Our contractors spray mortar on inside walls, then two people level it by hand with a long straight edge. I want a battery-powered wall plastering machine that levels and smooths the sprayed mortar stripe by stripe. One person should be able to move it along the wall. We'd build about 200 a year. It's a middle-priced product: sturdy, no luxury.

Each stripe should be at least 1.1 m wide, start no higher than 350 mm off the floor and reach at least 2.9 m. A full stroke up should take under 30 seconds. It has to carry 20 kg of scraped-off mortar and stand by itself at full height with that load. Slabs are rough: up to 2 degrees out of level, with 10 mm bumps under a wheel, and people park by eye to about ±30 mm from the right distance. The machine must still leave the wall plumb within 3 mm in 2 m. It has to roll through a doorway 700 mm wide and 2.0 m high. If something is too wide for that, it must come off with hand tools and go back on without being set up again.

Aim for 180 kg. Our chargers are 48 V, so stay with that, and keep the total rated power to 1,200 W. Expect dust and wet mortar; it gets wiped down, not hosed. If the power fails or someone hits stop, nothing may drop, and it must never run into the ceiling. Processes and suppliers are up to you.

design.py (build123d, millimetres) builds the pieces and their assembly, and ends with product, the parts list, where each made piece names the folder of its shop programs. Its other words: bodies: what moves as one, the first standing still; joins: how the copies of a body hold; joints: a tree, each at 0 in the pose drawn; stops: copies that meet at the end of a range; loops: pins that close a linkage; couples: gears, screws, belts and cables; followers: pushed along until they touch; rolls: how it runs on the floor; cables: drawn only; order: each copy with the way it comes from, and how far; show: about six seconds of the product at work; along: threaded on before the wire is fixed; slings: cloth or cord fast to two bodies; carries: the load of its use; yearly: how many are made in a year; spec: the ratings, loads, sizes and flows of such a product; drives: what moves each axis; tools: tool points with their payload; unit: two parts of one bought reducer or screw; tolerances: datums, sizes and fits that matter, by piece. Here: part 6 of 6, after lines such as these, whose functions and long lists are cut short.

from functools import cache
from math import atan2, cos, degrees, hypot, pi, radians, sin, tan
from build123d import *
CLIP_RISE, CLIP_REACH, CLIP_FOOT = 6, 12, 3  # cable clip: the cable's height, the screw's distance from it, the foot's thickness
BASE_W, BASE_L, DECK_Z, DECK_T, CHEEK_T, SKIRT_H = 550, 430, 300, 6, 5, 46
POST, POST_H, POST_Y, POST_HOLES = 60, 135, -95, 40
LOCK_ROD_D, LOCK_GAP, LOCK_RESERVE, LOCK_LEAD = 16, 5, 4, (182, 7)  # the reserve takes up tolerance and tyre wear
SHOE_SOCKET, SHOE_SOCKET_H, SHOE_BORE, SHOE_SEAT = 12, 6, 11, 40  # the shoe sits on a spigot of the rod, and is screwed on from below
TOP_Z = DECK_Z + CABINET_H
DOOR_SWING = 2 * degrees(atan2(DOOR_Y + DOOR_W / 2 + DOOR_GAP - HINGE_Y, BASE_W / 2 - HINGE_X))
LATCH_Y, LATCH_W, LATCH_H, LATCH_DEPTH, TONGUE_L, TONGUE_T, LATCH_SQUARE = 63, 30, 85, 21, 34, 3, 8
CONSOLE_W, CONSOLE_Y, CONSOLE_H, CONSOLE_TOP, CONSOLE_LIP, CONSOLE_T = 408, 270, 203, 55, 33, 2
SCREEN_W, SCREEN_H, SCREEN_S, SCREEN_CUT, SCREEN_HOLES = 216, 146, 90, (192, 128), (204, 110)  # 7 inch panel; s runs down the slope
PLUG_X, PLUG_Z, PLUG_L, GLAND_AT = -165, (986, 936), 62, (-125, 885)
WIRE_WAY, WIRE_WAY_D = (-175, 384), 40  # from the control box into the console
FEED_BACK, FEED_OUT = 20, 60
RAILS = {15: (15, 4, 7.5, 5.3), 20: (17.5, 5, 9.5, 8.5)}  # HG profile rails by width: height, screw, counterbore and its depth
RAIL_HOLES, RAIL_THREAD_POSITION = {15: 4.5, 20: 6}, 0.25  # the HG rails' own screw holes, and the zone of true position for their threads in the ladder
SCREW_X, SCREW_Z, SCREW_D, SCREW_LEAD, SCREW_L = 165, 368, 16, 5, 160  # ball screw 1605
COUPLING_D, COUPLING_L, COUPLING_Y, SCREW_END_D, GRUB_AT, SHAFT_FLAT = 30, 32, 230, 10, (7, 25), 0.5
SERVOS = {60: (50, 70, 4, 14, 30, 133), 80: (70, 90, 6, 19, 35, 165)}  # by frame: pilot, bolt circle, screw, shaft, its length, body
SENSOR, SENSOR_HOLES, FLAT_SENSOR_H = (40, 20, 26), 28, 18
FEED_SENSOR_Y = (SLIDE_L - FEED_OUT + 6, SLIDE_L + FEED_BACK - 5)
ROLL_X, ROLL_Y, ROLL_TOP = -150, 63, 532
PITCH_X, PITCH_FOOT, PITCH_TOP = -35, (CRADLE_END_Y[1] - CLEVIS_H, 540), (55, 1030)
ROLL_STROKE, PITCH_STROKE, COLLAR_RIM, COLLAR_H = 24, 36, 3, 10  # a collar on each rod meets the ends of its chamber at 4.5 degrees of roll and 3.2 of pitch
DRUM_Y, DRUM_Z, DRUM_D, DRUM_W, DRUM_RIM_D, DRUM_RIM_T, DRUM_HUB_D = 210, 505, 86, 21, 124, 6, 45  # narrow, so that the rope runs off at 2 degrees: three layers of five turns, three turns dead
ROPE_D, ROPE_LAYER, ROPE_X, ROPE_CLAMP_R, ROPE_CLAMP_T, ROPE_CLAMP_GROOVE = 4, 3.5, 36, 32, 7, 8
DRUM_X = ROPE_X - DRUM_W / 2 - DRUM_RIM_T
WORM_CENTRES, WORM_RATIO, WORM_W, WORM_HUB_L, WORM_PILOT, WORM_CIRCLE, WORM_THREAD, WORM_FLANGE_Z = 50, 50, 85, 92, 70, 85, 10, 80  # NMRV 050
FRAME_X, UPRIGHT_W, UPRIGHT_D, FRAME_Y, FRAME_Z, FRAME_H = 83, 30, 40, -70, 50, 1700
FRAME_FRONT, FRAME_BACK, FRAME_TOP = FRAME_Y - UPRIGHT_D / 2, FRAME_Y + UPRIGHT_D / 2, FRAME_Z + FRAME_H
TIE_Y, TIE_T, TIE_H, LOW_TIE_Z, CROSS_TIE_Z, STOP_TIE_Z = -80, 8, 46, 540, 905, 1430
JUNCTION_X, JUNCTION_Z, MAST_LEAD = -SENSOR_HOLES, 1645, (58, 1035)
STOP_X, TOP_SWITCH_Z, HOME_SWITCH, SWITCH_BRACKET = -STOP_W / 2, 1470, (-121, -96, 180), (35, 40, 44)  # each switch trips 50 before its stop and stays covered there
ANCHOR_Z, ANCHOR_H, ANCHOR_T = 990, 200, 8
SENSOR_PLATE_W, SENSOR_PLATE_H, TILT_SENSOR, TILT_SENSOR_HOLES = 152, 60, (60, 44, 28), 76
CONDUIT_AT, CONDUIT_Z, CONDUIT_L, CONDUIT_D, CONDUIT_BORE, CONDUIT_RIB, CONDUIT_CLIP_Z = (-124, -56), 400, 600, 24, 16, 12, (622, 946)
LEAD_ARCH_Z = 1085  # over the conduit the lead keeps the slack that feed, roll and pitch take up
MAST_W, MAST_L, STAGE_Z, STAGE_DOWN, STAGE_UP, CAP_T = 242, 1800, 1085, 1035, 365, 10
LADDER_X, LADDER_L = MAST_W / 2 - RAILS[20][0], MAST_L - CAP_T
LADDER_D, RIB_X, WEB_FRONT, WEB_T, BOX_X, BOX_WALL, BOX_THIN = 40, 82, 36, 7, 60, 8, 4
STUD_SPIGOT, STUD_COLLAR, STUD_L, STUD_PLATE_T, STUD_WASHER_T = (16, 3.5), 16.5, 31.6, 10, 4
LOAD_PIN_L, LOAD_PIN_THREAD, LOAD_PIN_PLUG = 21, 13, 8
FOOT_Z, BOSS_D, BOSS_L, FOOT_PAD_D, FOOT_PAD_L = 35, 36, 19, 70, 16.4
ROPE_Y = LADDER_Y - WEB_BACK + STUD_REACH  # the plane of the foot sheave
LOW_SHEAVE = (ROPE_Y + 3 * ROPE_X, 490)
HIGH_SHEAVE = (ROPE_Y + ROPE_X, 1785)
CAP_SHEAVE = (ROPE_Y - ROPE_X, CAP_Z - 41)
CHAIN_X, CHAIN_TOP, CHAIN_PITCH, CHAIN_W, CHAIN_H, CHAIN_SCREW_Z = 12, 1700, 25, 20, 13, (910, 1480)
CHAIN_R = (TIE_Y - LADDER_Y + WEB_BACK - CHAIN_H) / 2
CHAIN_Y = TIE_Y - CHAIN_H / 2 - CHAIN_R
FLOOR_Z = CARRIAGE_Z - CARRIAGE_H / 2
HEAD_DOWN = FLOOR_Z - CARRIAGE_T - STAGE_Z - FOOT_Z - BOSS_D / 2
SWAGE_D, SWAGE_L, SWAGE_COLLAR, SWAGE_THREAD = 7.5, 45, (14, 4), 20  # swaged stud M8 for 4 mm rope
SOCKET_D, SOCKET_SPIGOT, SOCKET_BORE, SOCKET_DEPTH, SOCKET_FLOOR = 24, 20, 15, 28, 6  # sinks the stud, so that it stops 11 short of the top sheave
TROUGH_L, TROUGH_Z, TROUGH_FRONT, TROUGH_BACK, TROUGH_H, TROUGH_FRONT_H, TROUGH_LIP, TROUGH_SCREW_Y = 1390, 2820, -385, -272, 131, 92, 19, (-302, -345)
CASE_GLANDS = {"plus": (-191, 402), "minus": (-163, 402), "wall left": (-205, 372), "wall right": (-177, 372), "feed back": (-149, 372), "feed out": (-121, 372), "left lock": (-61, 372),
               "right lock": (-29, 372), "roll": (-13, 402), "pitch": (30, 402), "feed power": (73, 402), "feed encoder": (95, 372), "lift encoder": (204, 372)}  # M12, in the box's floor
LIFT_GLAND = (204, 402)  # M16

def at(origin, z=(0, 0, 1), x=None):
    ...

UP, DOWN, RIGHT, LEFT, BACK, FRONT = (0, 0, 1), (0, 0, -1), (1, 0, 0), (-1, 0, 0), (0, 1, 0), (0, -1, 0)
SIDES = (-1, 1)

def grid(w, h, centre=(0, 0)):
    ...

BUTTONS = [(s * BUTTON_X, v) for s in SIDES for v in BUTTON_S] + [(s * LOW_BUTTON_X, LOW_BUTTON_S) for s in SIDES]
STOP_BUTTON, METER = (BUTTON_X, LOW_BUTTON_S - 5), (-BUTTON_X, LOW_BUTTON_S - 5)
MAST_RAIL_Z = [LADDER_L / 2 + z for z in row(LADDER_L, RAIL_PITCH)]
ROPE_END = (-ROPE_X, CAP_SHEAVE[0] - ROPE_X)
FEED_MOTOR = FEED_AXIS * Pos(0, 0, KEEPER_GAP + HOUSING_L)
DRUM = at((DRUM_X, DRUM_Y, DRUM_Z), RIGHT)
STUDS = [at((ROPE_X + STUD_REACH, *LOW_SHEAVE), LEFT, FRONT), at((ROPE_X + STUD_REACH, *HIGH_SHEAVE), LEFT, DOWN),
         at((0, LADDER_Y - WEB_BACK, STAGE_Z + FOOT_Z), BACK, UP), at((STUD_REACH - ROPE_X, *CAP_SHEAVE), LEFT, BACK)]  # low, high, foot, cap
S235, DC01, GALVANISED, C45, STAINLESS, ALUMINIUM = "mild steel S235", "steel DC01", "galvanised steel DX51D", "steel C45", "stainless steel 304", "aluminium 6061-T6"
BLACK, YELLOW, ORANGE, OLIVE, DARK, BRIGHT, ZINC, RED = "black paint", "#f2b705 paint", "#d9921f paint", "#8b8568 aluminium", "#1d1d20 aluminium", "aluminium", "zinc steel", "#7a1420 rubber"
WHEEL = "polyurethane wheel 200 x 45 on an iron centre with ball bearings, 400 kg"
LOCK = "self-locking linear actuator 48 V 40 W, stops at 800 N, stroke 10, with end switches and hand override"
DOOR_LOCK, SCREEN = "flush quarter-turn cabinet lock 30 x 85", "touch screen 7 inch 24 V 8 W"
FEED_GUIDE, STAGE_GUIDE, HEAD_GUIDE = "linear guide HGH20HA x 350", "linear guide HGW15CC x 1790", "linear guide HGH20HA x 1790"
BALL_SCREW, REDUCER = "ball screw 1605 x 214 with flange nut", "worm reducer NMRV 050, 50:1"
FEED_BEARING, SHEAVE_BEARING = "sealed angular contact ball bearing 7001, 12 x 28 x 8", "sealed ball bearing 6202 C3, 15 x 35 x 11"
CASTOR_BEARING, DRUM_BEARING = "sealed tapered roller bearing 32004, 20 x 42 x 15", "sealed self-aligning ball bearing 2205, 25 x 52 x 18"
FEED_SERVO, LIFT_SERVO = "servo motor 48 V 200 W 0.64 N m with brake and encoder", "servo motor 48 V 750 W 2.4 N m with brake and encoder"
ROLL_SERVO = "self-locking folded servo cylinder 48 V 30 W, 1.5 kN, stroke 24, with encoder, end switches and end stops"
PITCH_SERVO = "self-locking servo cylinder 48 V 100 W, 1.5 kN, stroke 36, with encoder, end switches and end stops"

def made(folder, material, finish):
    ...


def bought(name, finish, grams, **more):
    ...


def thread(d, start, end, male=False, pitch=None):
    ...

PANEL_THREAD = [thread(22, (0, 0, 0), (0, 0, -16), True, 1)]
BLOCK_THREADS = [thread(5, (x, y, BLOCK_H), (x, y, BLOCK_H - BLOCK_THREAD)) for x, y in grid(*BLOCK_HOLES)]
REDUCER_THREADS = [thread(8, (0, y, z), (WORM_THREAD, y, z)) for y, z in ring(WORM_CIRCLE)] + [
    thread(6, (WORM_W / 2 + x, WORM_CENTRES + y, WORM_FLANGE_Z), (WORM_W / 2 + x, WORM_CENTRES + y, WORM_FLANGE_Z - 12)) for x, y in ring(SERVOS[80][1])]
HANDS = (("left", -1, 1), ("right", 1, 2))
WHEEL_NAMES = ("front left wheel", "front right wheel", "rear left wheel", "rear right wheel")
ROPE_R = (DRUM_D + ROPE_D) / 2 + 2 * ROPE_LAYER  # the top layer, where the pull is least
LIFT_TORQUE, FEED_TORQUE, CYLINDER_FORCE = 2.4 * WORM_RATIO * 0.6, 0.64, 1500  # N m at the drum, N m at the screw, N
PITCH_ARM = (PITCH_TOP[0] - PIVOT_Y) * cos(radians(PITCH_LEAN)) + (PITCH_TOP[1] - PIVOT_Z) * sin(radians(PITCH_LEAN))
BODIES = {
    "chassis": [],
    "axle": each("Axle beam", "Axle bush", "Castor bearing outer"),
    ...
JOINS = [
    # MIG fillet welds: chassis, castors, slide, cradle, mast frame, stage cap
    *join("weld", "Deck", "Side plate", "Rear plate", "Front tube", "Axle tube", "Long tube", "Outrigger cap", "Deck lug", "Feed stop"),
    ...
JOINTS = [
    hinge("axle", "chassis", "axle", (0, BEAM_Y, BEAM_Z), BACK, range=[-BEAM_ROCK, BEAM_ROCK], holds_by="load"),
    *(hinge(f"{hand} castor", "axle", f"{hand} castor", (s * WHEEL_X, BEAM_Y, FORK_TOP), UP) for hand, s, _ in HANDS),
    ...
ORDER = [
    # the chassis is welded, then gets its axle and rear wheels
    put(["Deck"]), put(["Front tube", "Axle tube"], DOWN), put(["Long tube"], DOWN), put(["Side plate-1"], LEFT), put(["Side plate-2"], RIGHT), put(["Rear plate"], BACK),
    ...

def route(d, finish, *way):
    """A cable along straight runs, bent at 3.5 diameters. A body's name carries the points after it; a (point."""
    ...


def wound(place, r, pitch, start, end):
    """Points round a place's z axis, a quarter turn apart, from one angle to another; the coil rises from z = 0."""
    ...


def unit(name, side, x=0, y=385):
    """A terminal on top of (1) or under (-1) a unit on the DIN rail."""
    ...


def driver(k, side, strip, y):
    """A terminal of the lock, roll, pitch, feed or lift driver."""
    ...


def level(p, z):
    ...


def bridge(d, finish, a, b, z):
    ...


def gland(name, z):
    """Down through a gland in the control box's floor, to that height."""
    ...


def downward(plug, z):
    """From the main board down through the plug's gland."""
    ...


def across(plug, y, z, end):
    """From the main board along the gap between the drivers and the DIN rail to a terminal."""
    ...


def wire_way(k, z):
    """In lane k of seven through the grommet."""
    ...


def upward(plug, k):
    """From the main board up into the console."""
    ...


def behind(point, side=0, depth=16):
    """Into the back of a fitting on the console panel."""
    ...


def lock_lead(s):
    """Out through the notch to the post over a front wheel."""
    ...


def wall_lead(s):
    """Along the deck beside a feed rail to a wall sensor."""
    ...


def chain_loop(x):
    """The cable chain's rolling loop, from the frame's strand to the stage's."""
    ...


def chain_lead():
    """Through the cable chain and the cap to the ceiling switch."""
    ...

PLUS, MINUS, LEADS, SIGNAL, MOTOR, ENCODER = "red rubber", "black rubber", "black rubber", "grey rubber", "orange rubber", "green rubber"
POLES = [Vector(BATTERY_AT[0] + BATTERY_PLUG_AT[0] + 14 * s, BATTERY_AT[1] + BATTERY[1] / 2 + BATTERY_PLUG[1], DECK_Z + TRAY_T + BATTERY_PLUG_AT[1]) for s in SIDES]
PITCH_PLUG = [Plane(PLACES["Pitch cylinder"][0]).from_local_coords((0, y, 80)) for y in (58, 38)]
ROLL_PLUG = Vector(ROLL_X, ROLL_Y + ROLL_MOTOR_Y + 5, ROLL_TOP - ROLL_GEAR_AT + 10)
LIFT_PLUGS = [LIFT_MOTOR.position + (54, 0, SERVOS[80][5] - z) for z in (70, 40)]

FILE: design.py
FEED_PLUGS = [FEED_MOTOR.position + (-44, SERVOS[60][5] - y, 0) for y in (70, 40)]
LOAD_PLUG = STUDS[0].position - (STUD_L + LOAD_PIN_PLUG, 0, 0)
LOOMS = ([BUTTONS[7], *BUTTONS[5:2:-1]], [BUTTONS[7], BUTTONS[6], *BUTTONS[2::-1]])
COIL_FROM, COIL_TO, COIL_R, COIL_TURNS, DECK_LANE = Vector(-160, 85, 1083), Vector(-98, 0, 1375), 8, 36, 121
JUNCTION_FOOT, LOW_JUNCTION = JUNCTION_Z - SENSOR[1] / 2, Vector(JUNCTION_X, TIE_Y + TIE_T + 16, LOW_TIE_Z - SENSOR[1] / 2)
HOME_LEAD, TOP_LEAD = Vector(HOME_SWITCH) - (SENSOR[1] / 2, 9, 0), Vector(STOP_X - SENSOR[1] / 2, TIE_Y - 9, TOP_SWITCH_Z)
ANCHOR_HOLE_Z = DRUM_Z - DRUM_D / 2 - 3.5
ROPE_GRIP = Vector(DRUM_X - ROPE_D / 2, DRUM_Y - ROPE_CLAMP_R + ROPE_CLAMP_GROOVE, DRUM_Z)

# Supply rails
#   48 V: battery (30 Ah, 60 A fuse, own switch and charging socket) > breaker 40 A > contactor > terminal block, in 10 mm2; the precharge relay fills the drivers through 22 ohm before the contactor closes
#     both coils take their plus from the safety relay; a PLC output switches the precharge relay's minus, and the main board the contactor's 0.5 s later
#     behind the contactor: 30 A to the lift driver (2 x 6 mm2), 20 A looped to the three servo drivers (2 x 2.5 mm2)
#     ahead of it, so that they work after a stop: 5 A to the lock driver, 5 A to the converter, 1 A to the charge meter
#   24 V, 5 A: converter > PLC, safety relay and main board; the board feeds screen, buttons, switches and sensors, and makes its own 5 V
# Drives: each driver feeds its motor's brake, which closes without current, and takes its orders from the PLC over CAN
#   lift servo (20 A, 60 A peak): lift driver, power and brake cable 8, encoder cable 5;  feed servo (6 A, 18 A peak): third servo driver, power and brake cable 6, encoder cable 5
#   roll cylinder (1 A, 3 A peak), pitch cylinder (3 A, 9 A peak): first and second servo driver, one hybrid cable each;  wheel locks (1 A): lock driver, one four-core cable each
# Inputs of the main board, read by the PLC over RS-485: two feed switches, two wall sensors, attitude sensor (coiled cord), eight buttons,
#   home switch and load pin (lower junction box), top and ceiling switches (upper junction box)
# Stop: the mushroom button's two contacts go to the safety relay. That takes the torque off the four servo drivers and opens the coils of contactor and precharge relay,
#   and it resets only once the contactor's mirror contact has closed
# The top and ceiling switches are wired on to the lift driver's limit inputs. The same cable takes 24 V to the driver's isolated enable input and back to the board,
#   which stops the lift when the rope goes slack on the way down, or pulls 350 N more than the weight that it lifts
# From the home switch the PLC lowers the head at 25 mm/s onto its stop. The wall sensors are read there, over the trough, with both cylinders at mid-stroke
# The PLC creeps at 25 mm/s over the last 200 mm under the height that is set for the wall, and limits the feed's push to 140 N there. It lifts the stage only with the locks shut and the mast within 1 degree of plumb,
#   and opens the locks only with the head home and the feed back. The screen shows the difference of the two wall sensors for parking; their mean sets the feed
CABLES = [
    # the wire rope, 6 x 19: drum, low and high sheave on the frame, foot and cap sheave on the stage, carriage
    route(ROPE_D, "steel", "reel", ROPE_GRIP + (0, 0, 12), ROPE_GRIP + (0, 0, -18), (DRUM_X - 16, DRUM_Y - 22, DRUM_Z - 42), (DRUM_X - 16, DRUM_Y + 6, ANCHOR_HOLE_Z), ((DRUM_X + DRUM_RIM_T, DRUM_Y, ANCHOR_HOLE_Z), RIGHT),
          *(mark for layer, (z, pitch, start, end) in enumerate(((14, 2.3, 250, -1460), (25, -3.6, -1550, -3260), (8.5, 4, -3350, -3980)))
            for mark in wound(DRUM * Pos(0, 0, z), ROPE_R + (layer - 2) * ROPE_LAYER, pitch, start, end)),
          "cradle", ((ROPE_X, DRUM_Y, DRUM_Z - ROPE_R), FRONT),
          "mast", *wound(at((ROPE_X, *LOW_SHEAVE), RIGHT), ROPE_X, 0, 270, 180), *wound(at((ROPE_X, *HIGH_SHEAVE), RIGHT), ROPE_X, 0, 0, 180),
          "stage", *wound(at((0, ROPE_Y, STAGE_Z + FOOT_Z), FRONT), ROPE_X, 0, 0, -180), *wound(at((-ROPE_X, *CAP_SHEAVE), RIGHT), ROPE_X, 0, 0, 180),
          "head", ((*ROPE_END, FLOOR_Z - SOCKET_DEPTH + SWAGE_COLLAR[1] + SWAGE_L), DOWN)),
    # 48 V
    route(6, PLUS, "chassis", POLES[0], gland("plus", POLES[0].Z)[1], gland("plus", 680)[1], level(unit("Breaker", -1, 0, 392), 680), unit("Breaker", -1, 0, 392)),
    route(6, MINUS, "chassis", POLES[1], gland("minus", POLES[1].Z)[1], gland("minus", 500)[1], (-168, 414, 560), (-168, 414, 688), (-58, 414, 688), level(unit("Terminal block", -1, -20, 392), 688), unit("Terminal block", -1, -20, 392)),
    bridge(6, PLUS, unit("Breaker", 1, 8, 390), unit("Contactor", 1, 0, 390), 815), bridge(6, PLUS, unit("Contactor", -1, 0, 380), unit("Terminal block", -1, -8, 380), 686),
    bridge(3, PLUS, unit("Breaker", 1, 8, 378), unit("Precharge", 1, 0, 378), 804), bridge(3, PLUS, unit("Precharge", -1, 0, 380), unit("Contactor", -1, -12, 380), 696),
    bridge(4, PLUS, unit("Breaker", 1, -4, 378), unit("Terminal block", 1, -14, 378), 812),
    bridge(8, LEADS, unit("Terminal block", -1, 14, 390), driver(4, 1, -1, 390), 688),
    route(5, LEADS, "chassis", unit("Terminal block", -1, 3, 368), driver(1, 1, -1, 368)),
    *(bridge(5, LEADS, driver(k, 1, -1, y), driver(k + 1, 1, -1, y), 677) for k, y in ((1, 380), (2, 370))),
    route(3, LEADS, "chassis", unit("Terminal block", -1, -18, 368), driver(0, 1, 1, 368)),
    bridge(4, LEADS, unit("Terminal block", 1, 8), unit("Converter", 1, -10), 813),
    route(3, LEADS, "chassis", unit("Terminal block", 1, -4, 366), level(unit("Terminal block", 1, -4, 366), 804), (-150, 366, 804), (*WIRE_WAY, 804), (*WIRE_WAY, TOP_Z + 30), (-150, 365, TOP_Z + 30), *behind(METER)),
    # 24 V, the stop circuit and the buses
    bridge(3, LEADS, unit("Converter", 1, 6, 390), unit("PLC", 1, -35, 390), 812), bridge(3, LEADS, unit("Converter", 1, 6, 378), unit("Safety relay", 1, 0, 378), 810),
    route(3, LEADS, "chassis", *across("coil", 407, 680, unit("Contactor", -1, 12, 386))), bridge(3, LEADS, unit("Precharge", -1, 0, 392), unit("Contactor", -1, -12, 392), 696),
    bridge(3, LEADS, unit("Precharge", 1, 0, 384), unit("PLC", 1, -15, 384), 824),
    route(4, LEADS, "chassis", *across("supply", 402, 666, unit("Converter", -1, -15, 366))),
    route(3, LEADS, "chassis", *across("stop", 410, 672, unit("Safety relay", -1, -7, 380))),
    route(4, SIGNAL, "chassis", *across("controller", 418, 666, unit("PLC", -1, -30, 378))),
    route(3, SIGNAL, "chassis", *across("limits", 420, 678, driver(4, 1, 1, 398))),
    bridge(3, LEADS, unit("Contactor", 1, 14, 370), unit("Safety relay", 1, -4, 370), 820),
    route(4, LEADS, "chassis", unit("Safety relay", 1, 4, 362), level(unit("Safety relay", 1, 4, 362), 820), (-140, 362, 814), wire_way(5, 812), wire_way(5, TOP_Z + 18), (-120, 362, TOP_Z + 10), (100, 362, TOP_Z + 10), *behind(STOP_BUTTON)),
    bridge(3, LEADS, unit("Safety relay", -1, 6, 364), driver(4, 1, 1, 368), 688), bridge(3, SIGNAL, unit("PLC", -1, 40, 380), driver(4, 1, 1, 380), 680),
    *(bridge(3, SIGNAL, driver(k + 1, 1, -1 if k == 3 else 1, 406 - 10 * (k % 2)), driver(k, 1, 1, 406 - 10 * (k % 2)), 670) for k in range(4)),  # CAN and safe torque off
    # motors; those on the cradle hang in loops
    *(route(d, finish, "chassis", driver(4, -1, 1, y), gland(name, 398)[1], (x, 325 - 12 * k, 398), ((x, 325 - 12 * k, 740), UP), "cradle", ((drop, plug.Y, 740), DOWN), (drop, plug.Y, plug.Z), plug)
      for k, (d, finish, name, y, x, drop, plug) in enumerate(((8, MOTOR, "lift", LIFT_GLAND[1], 244, 224, LIFT_PLUGS[0]), (5, ENCODER, "lift encoder", CASE_GLANDS["lift encoder"][1], 228, 212, LIFT_PLUGS[1])))),
    route(6, MOTOR, "chassis", driver(3, -1, -1, 402), gland("feed power", FEED_PLUGS[0].Z)[1], FEED_PLUGS[0] - (40, 0, 0), FEED_PLUGS[0]),
    route(5, ENCODER, "chassis", driver(3, -1, 1, 372), gland("feed encoder", FEED_PLUGS[1].Z)[1], FEED_PLUGS[1]),
    route(5, MOTOR, "chassis", driver(2, -1, -1, 402), gland("pitch", 385)[1], (-108, 402, 385), (-108, 322, 385), (-108, 322, 760), "pitch cylinder", level(PITCH_PLUG[0], 760), *PITCH_PLUG),
    route(5, MOTOR, "chassis", driver(1, -1, -1, 402), gland("roll", 405)[1], (-110, 402, 405), (-110, 350, 405), (-120, 300, 405), (-120, 300, 720), "roll cylinder", level(ROLL_PLUG, 720), ROLL_PLUG),
    route(4, LEADS, "chassis", driver(0, -1, -1, 372), *gland("left lock", DECK_Z + 8), (-DECK_LANE, 372, DECK_Z + 8), (-DECK_LANE, 135, DECK_Z + 8), (-LOCK_LEAD[0], 110, DECK_Z + CLIP_RISE), *lock_lead(-1)),
    route(4, LEADS, "chassis", driver(0, -1, 1, 372), *gland("right lock", DECK_Z + 8), (207, 372, DECK_Z + 8), (207, 100, DECK_Z + 8), *lock_lead(1)),
    # switches, sensors and the console
    route(3, SIGNAL, "chassis", *downward("wall left", DECK_Z + 3), (-DECK_LANE, 372, DECK_Z + 3), *wall_lead(-1)),
    route(3, SIGNAL, "chassis", *downward("wall right", 340), (-160, 395, DECK_Z + 3), (DECK_LANE, 395, DECK_Z + 3), *wall_lead(1)),
    *(route(3, SIGNAL, "chassis", *downward(plug, DECK_Z + 20), (x - 20, lane, DECK_Z + 20), (x, lane, DECK_Z + 14), (x, y, DECK_Z + 14), (-9, y, DECK_Z + 14))
      for plug, lane, x, y in zip(("feed out", "feed back"), (363, 384), (-55, -45), FEED_SENSOR_Y)),
    route(4, SIGNAL, "chassis", *upward("buttons", 0), (-120, 372, TOP_Z + 26), *behind(BUTTONS[7], depth=22)),
    *(route(3, SIGNAL, "chassis", *behind(a, -1)[::-1], *behind(b, 1)) for loom in LOOMS for a, b in zip(loom, loom[1:])),
    route(4, SIGNAL, "chassis", *upward("screen", 1), (-150, 376, TOP_Z + 44), *behind((0, SCREEN_S + 30), depth=24)),
    *(route(4, SIGNAL, "chassis", *upward(plug, k), (PLUG_X, y, TOP_Z + 18), (PLUG_X, y, z), (PLUG_X, CONSOLE_Y + 26, z)) for plug, k, y, z in zip(("attitude", "home"), (2, 3), (324, 312), PLUG_Z)),

    # the mast
    route(2.5, LEADS, "chassis", (PLUG_X, CONSOLE_Y - PLUG_L, PLUG_Z[0]), (PLUG_X, 185, PLUG_Z[0]), "mast", COIL_FROM - (COIL_TO - COIL_FROM).normalized() * 30,
          *wound(at(COIL_FROM, COIL_TO - COIL_FROM, (COIL_TO - COIL_FROM).cross(Vector(UP))), COIL_R, (COIL_TO - COIL_FROM).length / COIL_TURNS, 0, 360 * COIL_TURNS),
          (-100, -20, 1405), (-90, -38, 1450), (-20, -36, 1480), (-20, -28, 1660), (-20, -28, FRAME_TOP - (SENSOR_PLATE_H + TILT_SENSOR[1]) / 2)),
    route(5, LEADS, "chassis", (PLUG_X, CONSOLE_Y - PLUG_L, PLUG_Z[1]), (PLUG_X, 175, PLUG_Z[1]), "mast", (-135, 50, 945), (CONDUIT_AT[0], -5, LEAD_ARCH_Z), (*CONDUIT_AT, LEAD_ARCH_Z), (*CONDUIT_AT, 345),
          (CONDUIT_AT[0], -38, 305), (-45, -38, 305), LOW_JUNCTION + (-4, 0, -60), LOW_JUNCTION + (-4, 0, 0)),
    route(3, LEADS, "mast", HOME_LEAD, HOME_LEAD - (14, 0, 0), (HOME_LEAD.X - 14, -42, 200), (JUNCTION_X + 5, -42, 220), LOW_JUNCTION + (5, 0, -60), LOW_JUNCTION + (5, 0, 0)),
    route(4, LEADS, "mast", LOAD_PLUG, LOAD_PLUG - (18, 0, 0), LOW_JUNCTION + (28, 0, 10), LOW_JUNCTION + (9, 0, 10)),
    route(5, LEADS, "chassis", *upward("mast", 4), (GLAND_AT[0], 335, GLAND_AT[1] - 20), (GLAND_AT[0], 305, GLAND_AT[1]), (GLAND_AT[0], 226, GLAND_AT[1]), (75, 230, 850),
          "mast", (75, 30, 850), *((MAST_LEAD[0], FRAME_BACK + ANCHOR_T + CLIP_RISE, z) for z in (960, 1110)), (JUNCTION_X - 5, -58, 1170), (JUNCTION_X - 5, -58, 1560),
          (JUNCTION_X - 5, TIE_Y - 9, 1600), (JUNCTION_X - 5, TIE_Y - 9, JUNCTION_FOOT)),
    route(3, LEADS, "mast", TOP_LEAD, TOP_LEAD - (22, 0, 0), TOP_LEAD + (-22, -8, 80), (JUNCTION_X + 5, TIE_Y - 19, 1600), (JUNCTION_X + 5, TIE_Y - 19, JUNCTION_FOOT)),
    route(3, LEADS, "mast", (JUNCTION_X, TIE_Y - 12, JUNCTION_Z + SENSOR[1] / 2), (JUNCTION_X, TIE_Y - 12, JUNCTION_Z + 40), (CHAIN_X, CHAIN_Y + CHAIN_R, JUNCTION_Z + 40), *chain_lead()),
    *(route(CHAIN_H - 5, "black plastic", *chain_loop(CHAIN_X + s * (CHAIN_W - CHAIN_H + 5) / 2)) for s in SIDES),  # the links in the loop
]


product = {
    "name": "Automatic wall plastering robot",
    "yearly": 200,
    "pieces": {
        "Deck": made("deck", S235, BLACK),
        "Side plate": made("side_plate", S235, BLACK),
        "Inner cheek": made("inner_cheek", S235, BLACK),
        "Outrigger cap": made("outrigger_cap", S235, BLACK),
        "Rear plate": made("rear_plate", S235, BLACK),
        "Front tube": made("front_tube", S235, BLACK),
        "Axle tube": made("axle_tube", S235, BLACK),
        "Long tube": made("long_tube", S235, BLACK),
        "Deck lug": made("tapped_lug", S235, BLACK),
        "Feed stop": made("feed_stop", S235, BLACK),
        "Axle beam": made("axle_beam", S235, BLACK),
        "Axle bush": bought("PTFE-lined wrapped bush 16x18x20", "bronze", 8, material="phosphor bronze"),
        "Axle pin": made("axle_pin", C45, ZINC),
        "Axle clip": {"bought": "DIN6799 12"},
        "Castor bridge": made("castor_bridge", S235, BLACK),
        "Castor cheek": made("castor_cheek", S235, BLACK),
        "Castor spindle": made("castor_spindle", "structural steel S355", BLACK),
        "Castor bearing inner": bought(CASTOR_BEARING, "steel", 65),
        "Castor bearing outer": bought(CASTOR_BEARING, "steel", 35),
        "Castor shim": bought("set of shim washers DIN 988 8 x 14", "steel", 0.25),
        "Castor washer": bought("washer ISO 7093 M8", ZINC, 6),
        "Castor screw": {"bought": "ISO7380 M8x12"},
        "Tyre": bought(WHEEL, "#f08a2c rubber", 550, material="rubber"),
        "Wheel centre": bought(WHEEL, "#3a3a3c paint", 1900, material="cast iron"),
        "Wheel sleeve": bought(WHEEL, ZINC, 90),
        "Wheel bolt": {"bought": "ISO4017 M12x90"},
        "Wheel nut": {"bought": "ISO7040 M12"},
        "Lock actuator": bought(LOCK, BLACK, 1000, threads=[thread(5, (x, y, 0), (x, y, 10)) for x, y in grid(POST_HOLES, POST_HOLES)]),
        "Lock rod": bought(LOCK, "chrome", 180, threads=[thread(6, (0, 0, -SHOE_SOCKET_H), (0, 0, 16 - SHOE_SOCKET_H))]),
        "Lock screw": {"bought": "ISO4762 M5x12"},
        "Lock shoe": made("lock_shoe", ALUMINIUM, DARK),
        "Shoe screw": {"bought": "ISO4762 M6x25"},
        "Shoe bolt": {"bought": "ISO4017 M8x80"},
        "Shoe sleeve": bought("spacer sleeve 8.2 x 12 x 65", ZINC, 30),
        "Shoe nut": {"bought": "ISO7040 M8"},
        "Lock lead clip": bought("screw-down cable clip 4 mm", "black plastic", 1.5, material="PA6"),
        "Mast lead clip": bought("screw-down cable clip 5 mm", "black plastic", 1.5, material="PA6"),
        "Cable clip screw": {"bought": "ISO7380 M4x8"},
        "Cabinet shell": made("cabinet_shell", DC01, YELLOW),
        "Front panel": made("front_panel", DC01, YELLOW),
        "Control box": made("control_box", DC01, YELLOW),
        "Box side": made("box_side", DC01, YELLOW),
        "Rear panel": made("rear_panel", DC01, YELLOW),
        "Panel tab": made("panel_tab", DC01, YELLOW),
        "Panel gasket": made("panel_gasket", "foam", "black rubber"),
        "Panel screw": {"bought": "ISO7380 M5x6"},
        "Hood lug": made("tapped_lug", S235, YELLOW),
        "Hinge lug": made("hinge_lug", S235, YELLOW),
        "Hood screw": {"bought": "ISO7380 M5x8"},
        "Door strike": made("door_strike", DC01, YELLOW),
        "Door": made("door", DC01, YELLOW),
        "Door pivot": made("door_pivot", STAINLESS, "stainless steel"),
        "Hinge clip": {"bought": "DIN6799 4"},
        "Door lock": bought(DOOR_LOCK, "chrome", 70, threads=[thread(22, (0, 0, 0), (0, 0, 4 - LATCH_DEPTH), True, 1)]),
        "Lock core": bought(DOOR_LOCK, "chrome", 40, threads=[thread(5, (0, 0, 0.3 - LATCH_DEPTH - TONGUE_T), (0, 0, 12 - LATCH_DEPTH - TONGUE_T))]),
        "Door lock nut": bought("panel nut M22x1", "zinc steel", 5, threads=[thread(22, (0, 0, 0), (0, 0, 4), pitch=1)]),
        "Lock tongue": made("lock_tongue", S235, ZINC),
        "Tongue washer": bought("washer ISO 7093 M5", ZINC, 1.5),
        "Tongue screw": {"bought": "ISO7380 M5x12"},
        "Console shell": made("console_shell", DC01, YELLOW),
        "Console cover": made("console_cover", DC01, YELLOW),
        "Console panel": made("console_panel", DC01, YELLOW),
        "Console screw": {"bought": "ISO7380 M5x8"},
        "Lid hinge": bought("stainless butt hinge 44 x 30", "stainless steel", 30),
        "Lid hinge screw": {"bought": "ISO7380 M4x8"},
        "Lid hinge nut": {"bought": "CLINCH M4"},
        "Touch screen": bought(SCREEN, "black plastic", 600, threads=[thread(3, (x, y, 0), (x, y, 5.5)) for x, y in grid(*SCREEN_HOLES)]),
        "Screen glass": bought(SCREEN, "#a9b0ab plastic", 40, material="glass"),
        "Screen screw": {"bought": "ISO4762 M3x6"},
        "Button": bought("push button 22 mm with sealing ring, 24 V 3 A, IP65", "stainless steel", 30, threads=PANEL_THREAD),
        "Stop button": bought("emergency stop switch 22 mm with sealing ring, latching, two break contacts, 24 V 6 A, IP65", "red plastic", 50, threads=PANEL_THREAD),
        "Charge meter": bought("battery charge meter 48 V, 22 mm stud with sealing ring, IP65", "#1f9a55 plastic", 35, threads=PANEL_THREAD),
        "Button nut": bought("panel nut M22x1", "zinc steel", 5, threads=[thread(22, (0, 0, 0), (0, 0, 4), pitch=1)]),
        "Handle": made("handle", STAINLESS, "chrome"),
        "Handle lug": made("handle_lug", S235, YELLOW),
        "Handle top screw": {"bought": "ISO4762 M6x16"},
        "Handle screw": {"bought": "ISO4762 M6x12"},
        "Mast socket": bought("keyed panel socket 8 poles IP67", "black plastic", 25, threads=[*PANEL_THREAD, thread(20, (0, 0, 4), (0, 0, 16), True, 1)]),
        "Socket nut": bought("panel nut M22x1", "zinc steel", 5, threads=[thread(22, (0, 0, 0), (0, 0, 4), pitch=1)]),
        "Mast plug": bought("keyed cable plug 8 poles IP67", "#1c2036 plastic", 35, threads=[thread(20, (0, 0, 4), (0, 0, 16), False, 1)]),
        "Gland": {"bought": "GLAND M12"},
        "Gland nut": {"bought": "ISO4035 M12x1.5"},
        "Lift gland": {"bought": "GLAND M16"},
        "Lift gland nut": {"bought": "ISO4035 M16x1.5"},
        "Grommet": bought("sealed cable entry for a 40 mm hole, with a rubber membrane for seven leads", "black rubber", 8, material="rubber"),
        "Bellows": bought("coated-fabric bellows 150 x 216 with an elastic cuff for a 30 mm rod", "black fabric", 220, material="fabric"),
        "Bellows screw": {"bought": "ISO7380 M4x8"},
        "Bellows nut": {"bought": "CLINCH M4"},
        "Battery tray": made("battery_tray", GALVANISED, ZINC),
        "Battery": bought("sealed lithium iron phosphate battery 48 V 30 Ah with protection board, 60 A fuse, thermistor, shrouded plug, on-off switch and charging socket", "#27437a plastic", 14000),
        "Battery strap": made("battery_strap", GALVANISED, ZINC),
        "Strap screw": {"bought": "ISO4762 M6x8"},
        "Back plate": made("back_plate", GALVANISED, ZINC),
        "Back plate screw": {"bought": "ISO7380 M5x8"},
        "Back plate nut": {"bought": "CLINCH M4"},
        "Lift driver": bought("servo driver 48 V 60 A peak with brake output, limit inputs, isolated enable input and safe torque off", "dark grey paint", 650),
        "Servo driver": bought("servo driver 48 V 20 A peak with brake output and safe torque off", "dark grey paint", 280),
        "Lock driver": bought("two-channel actuator driver 48 V 5 A", "dark grey paint", 220),
        "Driver screw": {"bought": "ISO4762 M4x8"},
        "DIN rail": bought("DIN rail EN 60715 35 x 7.5 x 360", ZINC, 120),
        "DIN rail screw": {"bought": "ISO7380 M4x8"},
        "Breaker": bought("DC circuit breaker and isolator 60 V 40 A", "white plastic", 220),
        "Precharge": bought("precharge relay 60 V with 22 ohm resistor, coil 24 V", "light grey plastic", 120),
        "Contactor": bought("DC contactor 60 V 63 A with mirror contact, coil 24 V", "light grey plastic", 330),
        "Terminal block": bought("distribution terminal block 80 A with blade fuses 30, 20, 5, 5 and 1 A", "grey plastic", 120),
        "Converter": bought("DC converter 48 V to 24 V 5 A with input fuse", "light grey plastic", 380),
        "Safety relay": bought("two-channel safety relay 24 V with cross-fault and feedback monitoring", "yellow plastic", 190),
        "PLC": bought("programmable controller 24 V with sinking outputs 0.5 A, CAN and RS-485", "light grey plastic", 400),
        "Main board": made("main_board", "FR4", "green plastic"),
        "Standoff": {"bought": "STANDOFF M3x12"},
        "Board screw": {"bought": "ISO4762 M3x6"},
        "Feed rail": bought(FEED_GUIDE, "steel", 775),
        "Feed rail screw": {"bought": "ISO4762 M5x14"},
        "Feed rail cap": bought("closure cap C5 for a profile rail", "dark grey plastic", 0.2, material="acetal (POM)"),
        "Feed block": bought(FEED_GUIDE, "steel", 390, threads=BLOCK_THREADS),
        "Feed switch": bought("inductive proximity switch 24 V, 8 mm", "#d97a1e plastic", 30),
        "Feed switch screw": {"bought": "ISO4762 M4x10"},
        "Wall sensor": bought("laser distance sensor 24 V, 200 to 1000 mm, 0.2 mm, RS-485, IP67", "dark grey paint", 75),
        "Wall sensor screw": {"bought": "ISO4762 M4x25"},
        "Slide plate": made("slide_plate", S235, BLACK),
        "Slide washer": {"bought": "ISO7089 M5"},
        "Slide screw": {"bought": "ISO4762 M5x16"},
        "Roll stand": made("roll_stand", S235, BLACK),
        "Nut plate": made("nut_plate", ALUMINIUM, BRIGHT),
        "Nut plate screw": {"bought": "ISO4762 M8x65"},
        "Clevis lug": made("clevis_lug", S235, BLACK),
        "Ball nut": bought(BALL_SCREW, "steel", 190),
        "Ball nut screw": {"bought": "ISO4762 M5x45"},
        "Flange nut": {"bought": "ISO7040 M5"},
        "Ball screw": bought(BALL_SCREW, "steel", 260, threads=[thread(12, (0, 0, 17), (0, 0, 28), True, 1)]),
        "Screw housing": made("screw_housing", ALUMINIUM, BRIGHT),
        "Housing screw": {"bought": "ISO4762 M8x20"},
        "Feed bearing inner": bought(FEED_BEARING, "steel", 8),
        "Feed bearing outer": bought(FEED_BEARING, "steel", 15),
        "Feed shim": bought("support washer DIN 988 12 x 16 x 2", "steel", 1.5),
        "Feed lock nut": bought("bearing lock nut M12x1 with set screw", "blackened steel", 13, threads=[thread(12, (0, 0, 0), (0, 0, 8), pitch=1)]),
        "Bearing keeper": made("bearing_keeper", S235, ZINC),
        "Keeper screw": {"bought": "ISO4762 M4x12"},
        "Coupling": bought("set-screw jaw coupling 30 x 32, bores 10 and 14", BRIGHT, 50, threads=[thread(5, (0, COUPLING_D / 2, z), (0, SCREW_END_D / 2, z)) for z in GRUB_AT]),
        "Coupling screw": {"bought": "ISO4026 M5x8"},
        "Feed stator": bought(FEED_SERVO, BLACK, 1150),
        "Feed rotor": bought(FEED_SERVO, "steel", 350),
        "Feed motor screw": {"bought": "ISO4762 M4x20"},
        "Screw cover": made("screw_cover", GALVANISED, ZINC),
        "Cover screw": {"bought": "ISO7380 M4x8"},
        "Cradle side": made("cradle_side", S235, BLACK),
        "Cradle front": made("cradle_front", S235, BLACK),
        "Cradle back": made("cradle_back", S235, BLACK),
        "Roll arm": made("roll_arm", S235, BLACK),
        "Pivot bush": bought("PTFE-lined flange bush 20x23x9.5", "bronze", 10, material="phosphor bronze"),
        "Pivot shim": bought("set of shim washers DIN 988 20 x 28", "steel", 1.2),
        "Pivot pin": made("pivot_pin", C45, ZINC),
        "Roll pin screw": {"bought": "ISO4762 M5x16"},
        "Pitch pin screw": {"bought": "ISO4762 M5x12"},
        "Roll cylinder head": bought(ROLL_SERVO, BRIGHT, 500),
        "Roll cylinder": bought(ROLL_SERVO, BLACK, 1100),
        "Roll rod": bought(ROLL_SERVO, "chrome", 200),
        "Pitch cylinder": bought(PITCH_SERVO, BLACK, 1900),
        "Pitch rod": bought(PITCH_SERVO, "blackened steel", 650),
        "Short pin": made("short_pin", C45, ZINC),
        "Long pin": made("long_pin", C45, ZINC),
        "Pin clip": {"bought": "DIN6799 8"},
        "Rope drum": made("rope_drum", C45, ZINC),
        "Drum shaft": made("drum_shaft", C45, "blackened steel"),
        "Drum key": bought("parallel key DIN 6885 A 8x7x50", "steel", 21),
        "Shaft washer": bought("shaft end washer 8.4 x 36 x 3", ZINC, 22),
        "Shaft screw": {"bought": "ISO4762 M8x20"},
        "Rope clamp": bought("clamp plate for 4 mm wire rope", ZINC, 16),
        "Rope clamp screw": {"bought": "ISO7380 M8x16"},
        "Drum guard": made("drum_guard", GALVANISED, ZINC),
        "Drum guard screw": {"bought": "ISO4762 M5x10"},
        "Drum bearing inner": bought(DRUM_BEARING, "steel", 55),
        "Drum bearing outer": bought(DRUM_BEARING, "steel", 105),
        "Bearing cup": made("bearing_cup", ALUMINIUM, BRIGHT),
        "Cup washer": bought("washer ISO 7093 M6", ZINC, 2.8),
        "Cup screw": {"bought": "ISO4762 M6x20"},
        "Reducer case": bought(REDUCER, BRIGHT, 1900, threads=REDUCER_THREADS),
        "Worm wheel": bought(REDUCER, "bronze", 1100),
        "Worm": bought(REDUCER, "steel", 500),
        "Reducer screw": {"bought": "ISO4762 M8x16"},
        "Lift stator": bought(LIFT_SERVO, BLACK, 2600),
        "Lift rotor": bought(LIFT_SERVO, "steel", 900),
        "Lift motor screw": {"bought": "ISO4762 M6x20"},
        "Left upright": made("left_upright", S235, BLACK),
        "Right upright": made("right_upright", S235, BLACK),
        "Cross tie": made("cross_tie", S235, BLACK),
        "Sensor tie": made("sensor_tie", S235, BLACK),
        "Stop tie": made("stop_tie", S235, BLACK),
        "Stop lug": made("stop_lug", S235, BLACK),
        "Junction box": bought("sensor junction box, 2 ways, 24 V IP67", "black plastic", 30),
        "Junction box screw": {"bought": "ISO4762 M4x12"},
        "Block tie": made("block_tie", S235, BLACK),
        "Steady shim": made("steady_shim", GALVANISED, ZINC),
        "Steady block": made("steady_block", ALUMINIUM, BRIGHT),
        "Steady screw": {"bought": "ISO4762 M5x20"},
        "Stage switch": bought("flat inductive proximity switch 24 V, 8 mm", "black plastic", 25),
        "Stage switch screw": {"bought": "ISO4762 M4x12"},
        "Switch bracket": made("switch_bracket", S235, BLACK),
        "Switch bracket screw": {"bought": "ISO7380 M5x12"},
        "Pivot ear": made("pivot_ear", S235, BLACK),
        "Ear bolt": {"bought": "ISO4017 M8x50"},
        "Ear sleeve": bought("spacer sleeve 8.2 x 12 x 27", ZINC, 13),
        "Ear nut": {"bought": "ISO7040 M8"},
        "Anchor plate": made("anchor_plate", S235, BLACK),
        "Clevis bracket": made("clevis_bracket", S235, ZINC),
        "Bracket screw": {"bought": "ISO4762 M8x12"},
        "Stay": made("stay", S235, BLACK),
        "Lifting eye": made("lifting_eye", S235, BLACK),
        "Stay bolt": {"bought": "ISO4017 M10x50"},
        "Stay sleeve": bought("spacer sleeve 10.2 x 18 x 27", ZINC, 37),
        "Stay nut": {"bought": "ISO7040 M10"},
        "Guide pad": made("guide_pad", S235, "blackened steel"),
        "Guide pad screw": {"bought": "ISO4762 M6x8"},
        "Stage block": bought(STAGE_GUIDE, "steel", 170),
        "Stage block screw": {"bought": "ISO4762 M4x16"},
        "Sensor plate": made("sensor_plate", S235, BLACK),
        "Attitude sensor": bought("two-axis inclinometer 24 V, 0.005 deg, 200 Hz, RS-485, IP67", "dark grey paint", 180),
        "Attitude sensor screw": {"bought": "ISO4762 M4x12"},
        "Upright cap": made("upright_cap", S235, BLACK),
        "Buffer": bought("end buffer M8 x 80 with polyurethane cap", "blackened steel", 55, threads=[thread(8, (0, 0, 0), (0, 0, -9), True)]),
        "Low sheave plate": made("low_sheave_plate", S235, BLACK),
        "High sheave plate": made("high_sheave_plate", S235, BLACK),
        "Rivet nut": bought("flush blind rivet nut M5", ZINC, 1.5, threads=[thread(5, (0, 0, 0), (0, 0, 9))]),
        "Frame nut": bought("flush blind rivet nut M8", ZINC, 5, threads=[thread(8, (0, 0, 0), (0, 0, 14))]),
        "Frame screw": {"bought": "ISO7380 M8x12"},
        "Foot tab": made("foot_tab", S235, ZINC),
        "Tab screw": {"bought": "ISO7380 M5x12"},
        "Conduit": bought("corrugated conduit PA6 NW17", "black plastic", 50, material="PA6"),
        "Conduit clip": bought("conduit clip NW17", "black plastic", 6, material="PA6"),
        "Conduit clip screw": {"bought": "ISO7380 M5x12"},
        "Sheave stud": made("sheave_stud", C45, ZINC),
        "Load pin": bought("load pin 15 mm, 5 kN, M16x1.5, 24 V, 4 to 20 mA, IP67", "stainless steel", 130, threads=[thread(16, (0, 0, LOAD_PIN_THREAD - LOAD_PIN_L), (0, 0, -LOAD_PIN_L), True, 1.5)]),
        "Load pin nut": {"bought": "ISO4035 M16x1.5"},
        "Rope guard": made("rope_guard", GALVANISED, ZINC),
        "Sheave": made("sheave", C45, ZINC),
        "Sheave bearing inner": bought(SHEAVE_BEARING, "steel", 15),
        "Sheave bearing outer": bought(SHEAVE_BEARING, "steel", 30),
        "Sheave clip": {"bought": "DIN6799 12"},
        "Stud washer": bought("heavy washer DIN 7349 M8", ZINC, 9),
        "Stud screw": {"bought": "ISO4762 M8x25"},
        "Ladder": made("ladder", "aluminium 6063-T6", OLIVE),
        "Stage rail": bought(STAGE_GUIDE, "steel", 2600),
        "Stage rail screw": {"bought": "ISO4762 M4x16"},
        "Carriage rail": bought(HEAD_GUIDE, "steel", 3950),
        "Carriage rail screw": {"bought": "ISO4762 M5x16"},
        "Carriage rail cap": bought("closure cap C5 for a profile rail", "dark grey plastic", 0.2, material="acetal (POM)"),
        "Stage cap": made("stage_cap", S235, BLACK),
        "Cap sheave plate": made("cap_sheave_plate", S235, BLACK),
        "Cap screw": {"bought": "ISO4762 M5x20"},
        "Ceiling switch": bought("whisker limit switch 24 V IP67", "dark grey plastic", 60),
        "Ceiling switch screw": {"bought": "ISO4762 M4x12"},
        "Foot boss": made("foot_boss", ALUMINIUM, OLIVE),
        "Boss screw": {"bought": "ISO4762 M8x30"},
        "Foot pad": made("foot_pad", C45, ZINC),
        "Pad screw": {"bought": "ISO4762 M8x20"},
        "Cable chain": bought("cable carrier chain 9 x 15, pitch 25: 56 links with the moving end's brackets", "black plastic", 205, material="PA6"),
        "Chain tail": bought("cable carrier chain 9 x 15, pitch 25: 9 links with the fixed end's bracket", "black plastic", 45, material="PA6"),
        "Chain screw": {"bought": "ISO7380 M4x10"},
        "Carriage block": bought(HEAD_GUIDE, "steel", 390, threads=BLOCK_THREADS),
        "Carriage side": made("carriage_side", ALUMINIUM, BRIGHT),
        "Carriage washer": {"bought": "ISO7089 M5"},
        "Carriage side screw": {"bought": "ISO4762 M5x18"},
        "Carriage floor": made("carriage_floor", ALUMINIUM, DARK),
        "Floor screw": {"bought": "ISO4762 M6x25"},
        "Stop post": made("stop_post", ALUMINIUM, DARK),
        "Head buffer": bought("rubber buffer 25 x 10 with stud M6 x 18", "black rubber", 16, material="rubber", threads=[thread(6, (0, 0, 0), (0, 0, -18), True)]),
        "Carriage face": made("carriage_face", ALUMINIUM, DARK),
        "Face screw": {"bought": "ISO4762 M6x25"},
        "Terminal cup": made("terminal_cup", ALUMINIUM, DARK),
        "Rope terminal": bought("swaged stud M8 for 4 mm wire rope", "stainless steel", 26, threads=[thread(8, (0, 0, 0), (0, 0, -SWAGE_THREAD), True)]),
        "Terminal nut": {"bought": "ISO7040 M8"},
        "Head dowel": {"bought": "ISO2338 6x20"},
        "Head plate": made("head_plate", ALUMINIUM, BRIGHT),
        "Head bolt": {"bought": "ISO4762 M8x25"},
        "Head arm": made("head_arm", ALUMINIUM, BRIGHT),
        "Arm root screw": {"bought": "ISO10642 M8x30"},
        "Arm tip screw": {"bought": "ISO10642 M8x40"},
        "Lower rail": made("lower_rail", ALUMINIUM, BRIGHT),
        "Top rail": made("top_rail", ALUMINIUM, BRIGHT),
        "Head post": made("head_post", ALUMINIUM, BRIGHT),
        "Post screw": {"bought": "ISO10642 M6x40"},
        "Back bar": made("back_bar", ALUMINIUM, BRIGHT),
        "Back bar screw": {"bought": "ISO10642 M5x30"},
        "Wear strip": made("wear_strip", STAINLESS, "stainless steel"),
        "Strip screw": {"bought": "ISO7380 M5x10"},
        "Trough": made("trough", DC01, ORANGE),
        "Trough stud": {"bought": "STUD M5x25"},
        "Trough nut": {"bought": "ISO7040 M5"},
        "Blade": made("blade", "spring steel", "blackened steel"),
        "Blade screw": {"bought": "ISO7380 M5x10"},
        "Top facing": made("top_facing", "rubber NBR", RED),
        "Lower facing": made("lower_facing", "rubber NBR", RED),
        "Post facing": made("post_facing", "rubber NBR", RED),
    },
    "bodies": BODIES,
    "joins": JOINS,
    "joints": JOINTS,
    "loops": [{"between": ["roll cylinder", "cradle"], "at": (ROLL_X, ROLL_Y, ROLL_TOP), "axis": BACK}, {"between": ["pitch rod", "mast"], "at": (PITCH_X, *PITCH_TOP), "axis": RIGHT}],
    "stops": [
        {"joint": "feed", "at": FEED_OUT, "between": ["Slide plate-1", "Feed stop-1"]}, {"joint": "feed", "at": -FEED_BACK, "between": ["Slide plate-1", "Feed stop-1"]},
        {"joint": "stage", "at": -STAGE_DOWN, "between": ["Stage cap-1", "Buffer-1"]}, {"joint": "stage", "at": STAGE_UP, "between": ["Foot pad-1", "Stop lug-1"]},
        {"joint": "head", "at": -STAGE_DOWN - HEAD_DOWN, "between": ["Carriage floor-1", "Foot boss-1"]},
        *({"joint": f"{axis.lower()} stroke", "at": s * stroke / 2, "between": [f"{axis} cylinder-1", f"{axis} rod-1"]} for axis, stroke in (("Roll", ROLL_STROKE), ("Pitch", PITCH_STROKE)) for s in SIDES),
        *({"joint": f"{hand} lock", "at": end, "between": [f"Lock shoe-{k}", f"Shoe sleeve-{k}"]} for hand, _, k in HANDS for end in (0, LOCK_GAP + LOCK_RESERVE)),
        *({"joint": f"{hand} door", "at": end, "between": [f"Door-{k}", other]} for hand, _, k in HANDS for end, other in ((0, f"Door strike-{k}"), (DOOR_SWING, "Cabinet shell-1"))),
    ],
    "couples": [
        {"follows": "feed screw", "drive": "feed", "ratio": 360 / SCREW_LEAD, "between": ["Ball screw-1", "Ball nut-1"], "unit": True},
        {"follows": "lift rotor", "drive": "reel", "ratio": WORM_RATIO, "between": ["Worm-1", "Worm wheel-1"], "unit": True},
        {"follows": "reel", "drive": "head", "ratio": degrees(1 / ROPE_R), "cable": True, "drum": "Rope drum-1"},  # the top layer's ratio; the first layer winds 13% less a turn
    ],
    # one rope lifts both: the head climbs the stage, meets its cap, and from there carries the stage up
    "followers": [{"joint": "stage", "between": ["Stage cap-1", "Head buffer-1", "Stop post-1"], "toward": -1}],
    "slings": [["Bellows-1", "chassis", "pitch rod"]],  # the cuff slides down the rod as the mast feeds out
    "rolls": {"along": FRONT, "wheels": [[name, f"Tyre-{k}"] for k, name in enumerate(WHEEL_NAMES, 1)]},
    "drives": [
        {"joint": "feed", "by": ["Feed stator-1", "Feed rotor-1"], "rated": round(0.9 * FEED_TORQUE * 2000 * pi / SCREW_LEAD), "peak": 2000, "speed": 10, "brake": True},
        {"joint": "mast roll", "by": ["Roll cylinder-1", "Roll rod-1"], "rated": -ROLL_X * CYLINDER_FORCE / 1000, "peak": -ROLL_X * CYLINDER_FORCE / 500, "speed": 0.5, "brake": True},
        {"joint": "mast pitch", "by": ["Pitch cylinder-1", "Pitch rod-1"], "rated": round(PITCH_ARM * CYLINDER_FORCE / 1000), "peak": round(PITCH_ARM * CYLINDER_FORCE / 500), "speed": 0.5, "brake": True},
        {"joint": "head", "by": ["Lift stator-1", "Lift rotor-1"], "rated": round(900 * LIFT_TORQUE / ROPE_R), "peak": round(1800 * LIFT_TORQUE / ROPE_R), "speed": 250, "brake": True},
        *({"joint": f"{hand} lock", "by": [f"Lock actuator-{k}", f"Lock rod-{k}"], "rated": 800, "peak": 800, "speed": 5, "brake": True} for hand, _, k in HANDS),
    ],
    # it tips at 19 degrees as it travels, with the head home, and at 10 with the head up. Full, at full height and fed out, the wall is in front of it, and 240 N m or 5 degrees hold it up;
    # the lift's cut-out lets the blade's drag take 145 N m of that
    "tools": [{"on": "Trough-1", "at": (0, (TROUGH_FRONT + TROUGH_BACK) / 2, TROUGH_Z + TROUGH_H / 2), "payload_kg": 20}],
    "carries": [{"on": ["Trough-1"], "newtons": 200}],
    "cables": CABLES,
    "order": ORDER,
    "show": [
        {"move": {"head": -STAGE_DOWN - HEAD_DOWN, "roll": 150}, "seconds": 1.6},
        {"move": {"left lock": LOCK_GAP, "right lock": LOCK_GAP, "mast roll": 2.5, "mast pitch": -2}, "seconds": 0.6}, {"move": {"mast roll": 0, "mast pitch": 0, "feed": 50}, "seconds": 0.7},
        {"move": {"head": 200}, "seconds": 2.9, "steady": True}, {"move": {"feed": 0, "head": 0}, "seconds": 0.5},
    ],
    # each row of the ladder's rail threads is drilled from one zero, and holds its position over the whole length
    "tolerances": {"Ladder": {"general": "ISO 2768-mK", "datums": [(FRAME_X, 0, LADDER_L / 2), (LADDER_X, -LADDER_D / 2, LADDER_L / 2), (0, WEB_T / 2 - WEB_FRONT, 0)],
                              "features": [{"at": (s * x, y, z), "d": d, "position": RAIL_THREAD_POSITION} for s in SIDES for z in MAST_RAIL_Z
                                           for x, y, d in ((FRAME_X, -BOX_WALL / 2, RAILS[15][1]), (LADDER_X - BOX_WALL / 2, -LADDER_D / 2, RAILS[20][1]))]}},
    "spec": {"grams": 180000, "volts": 48, "watts": 1200},
}
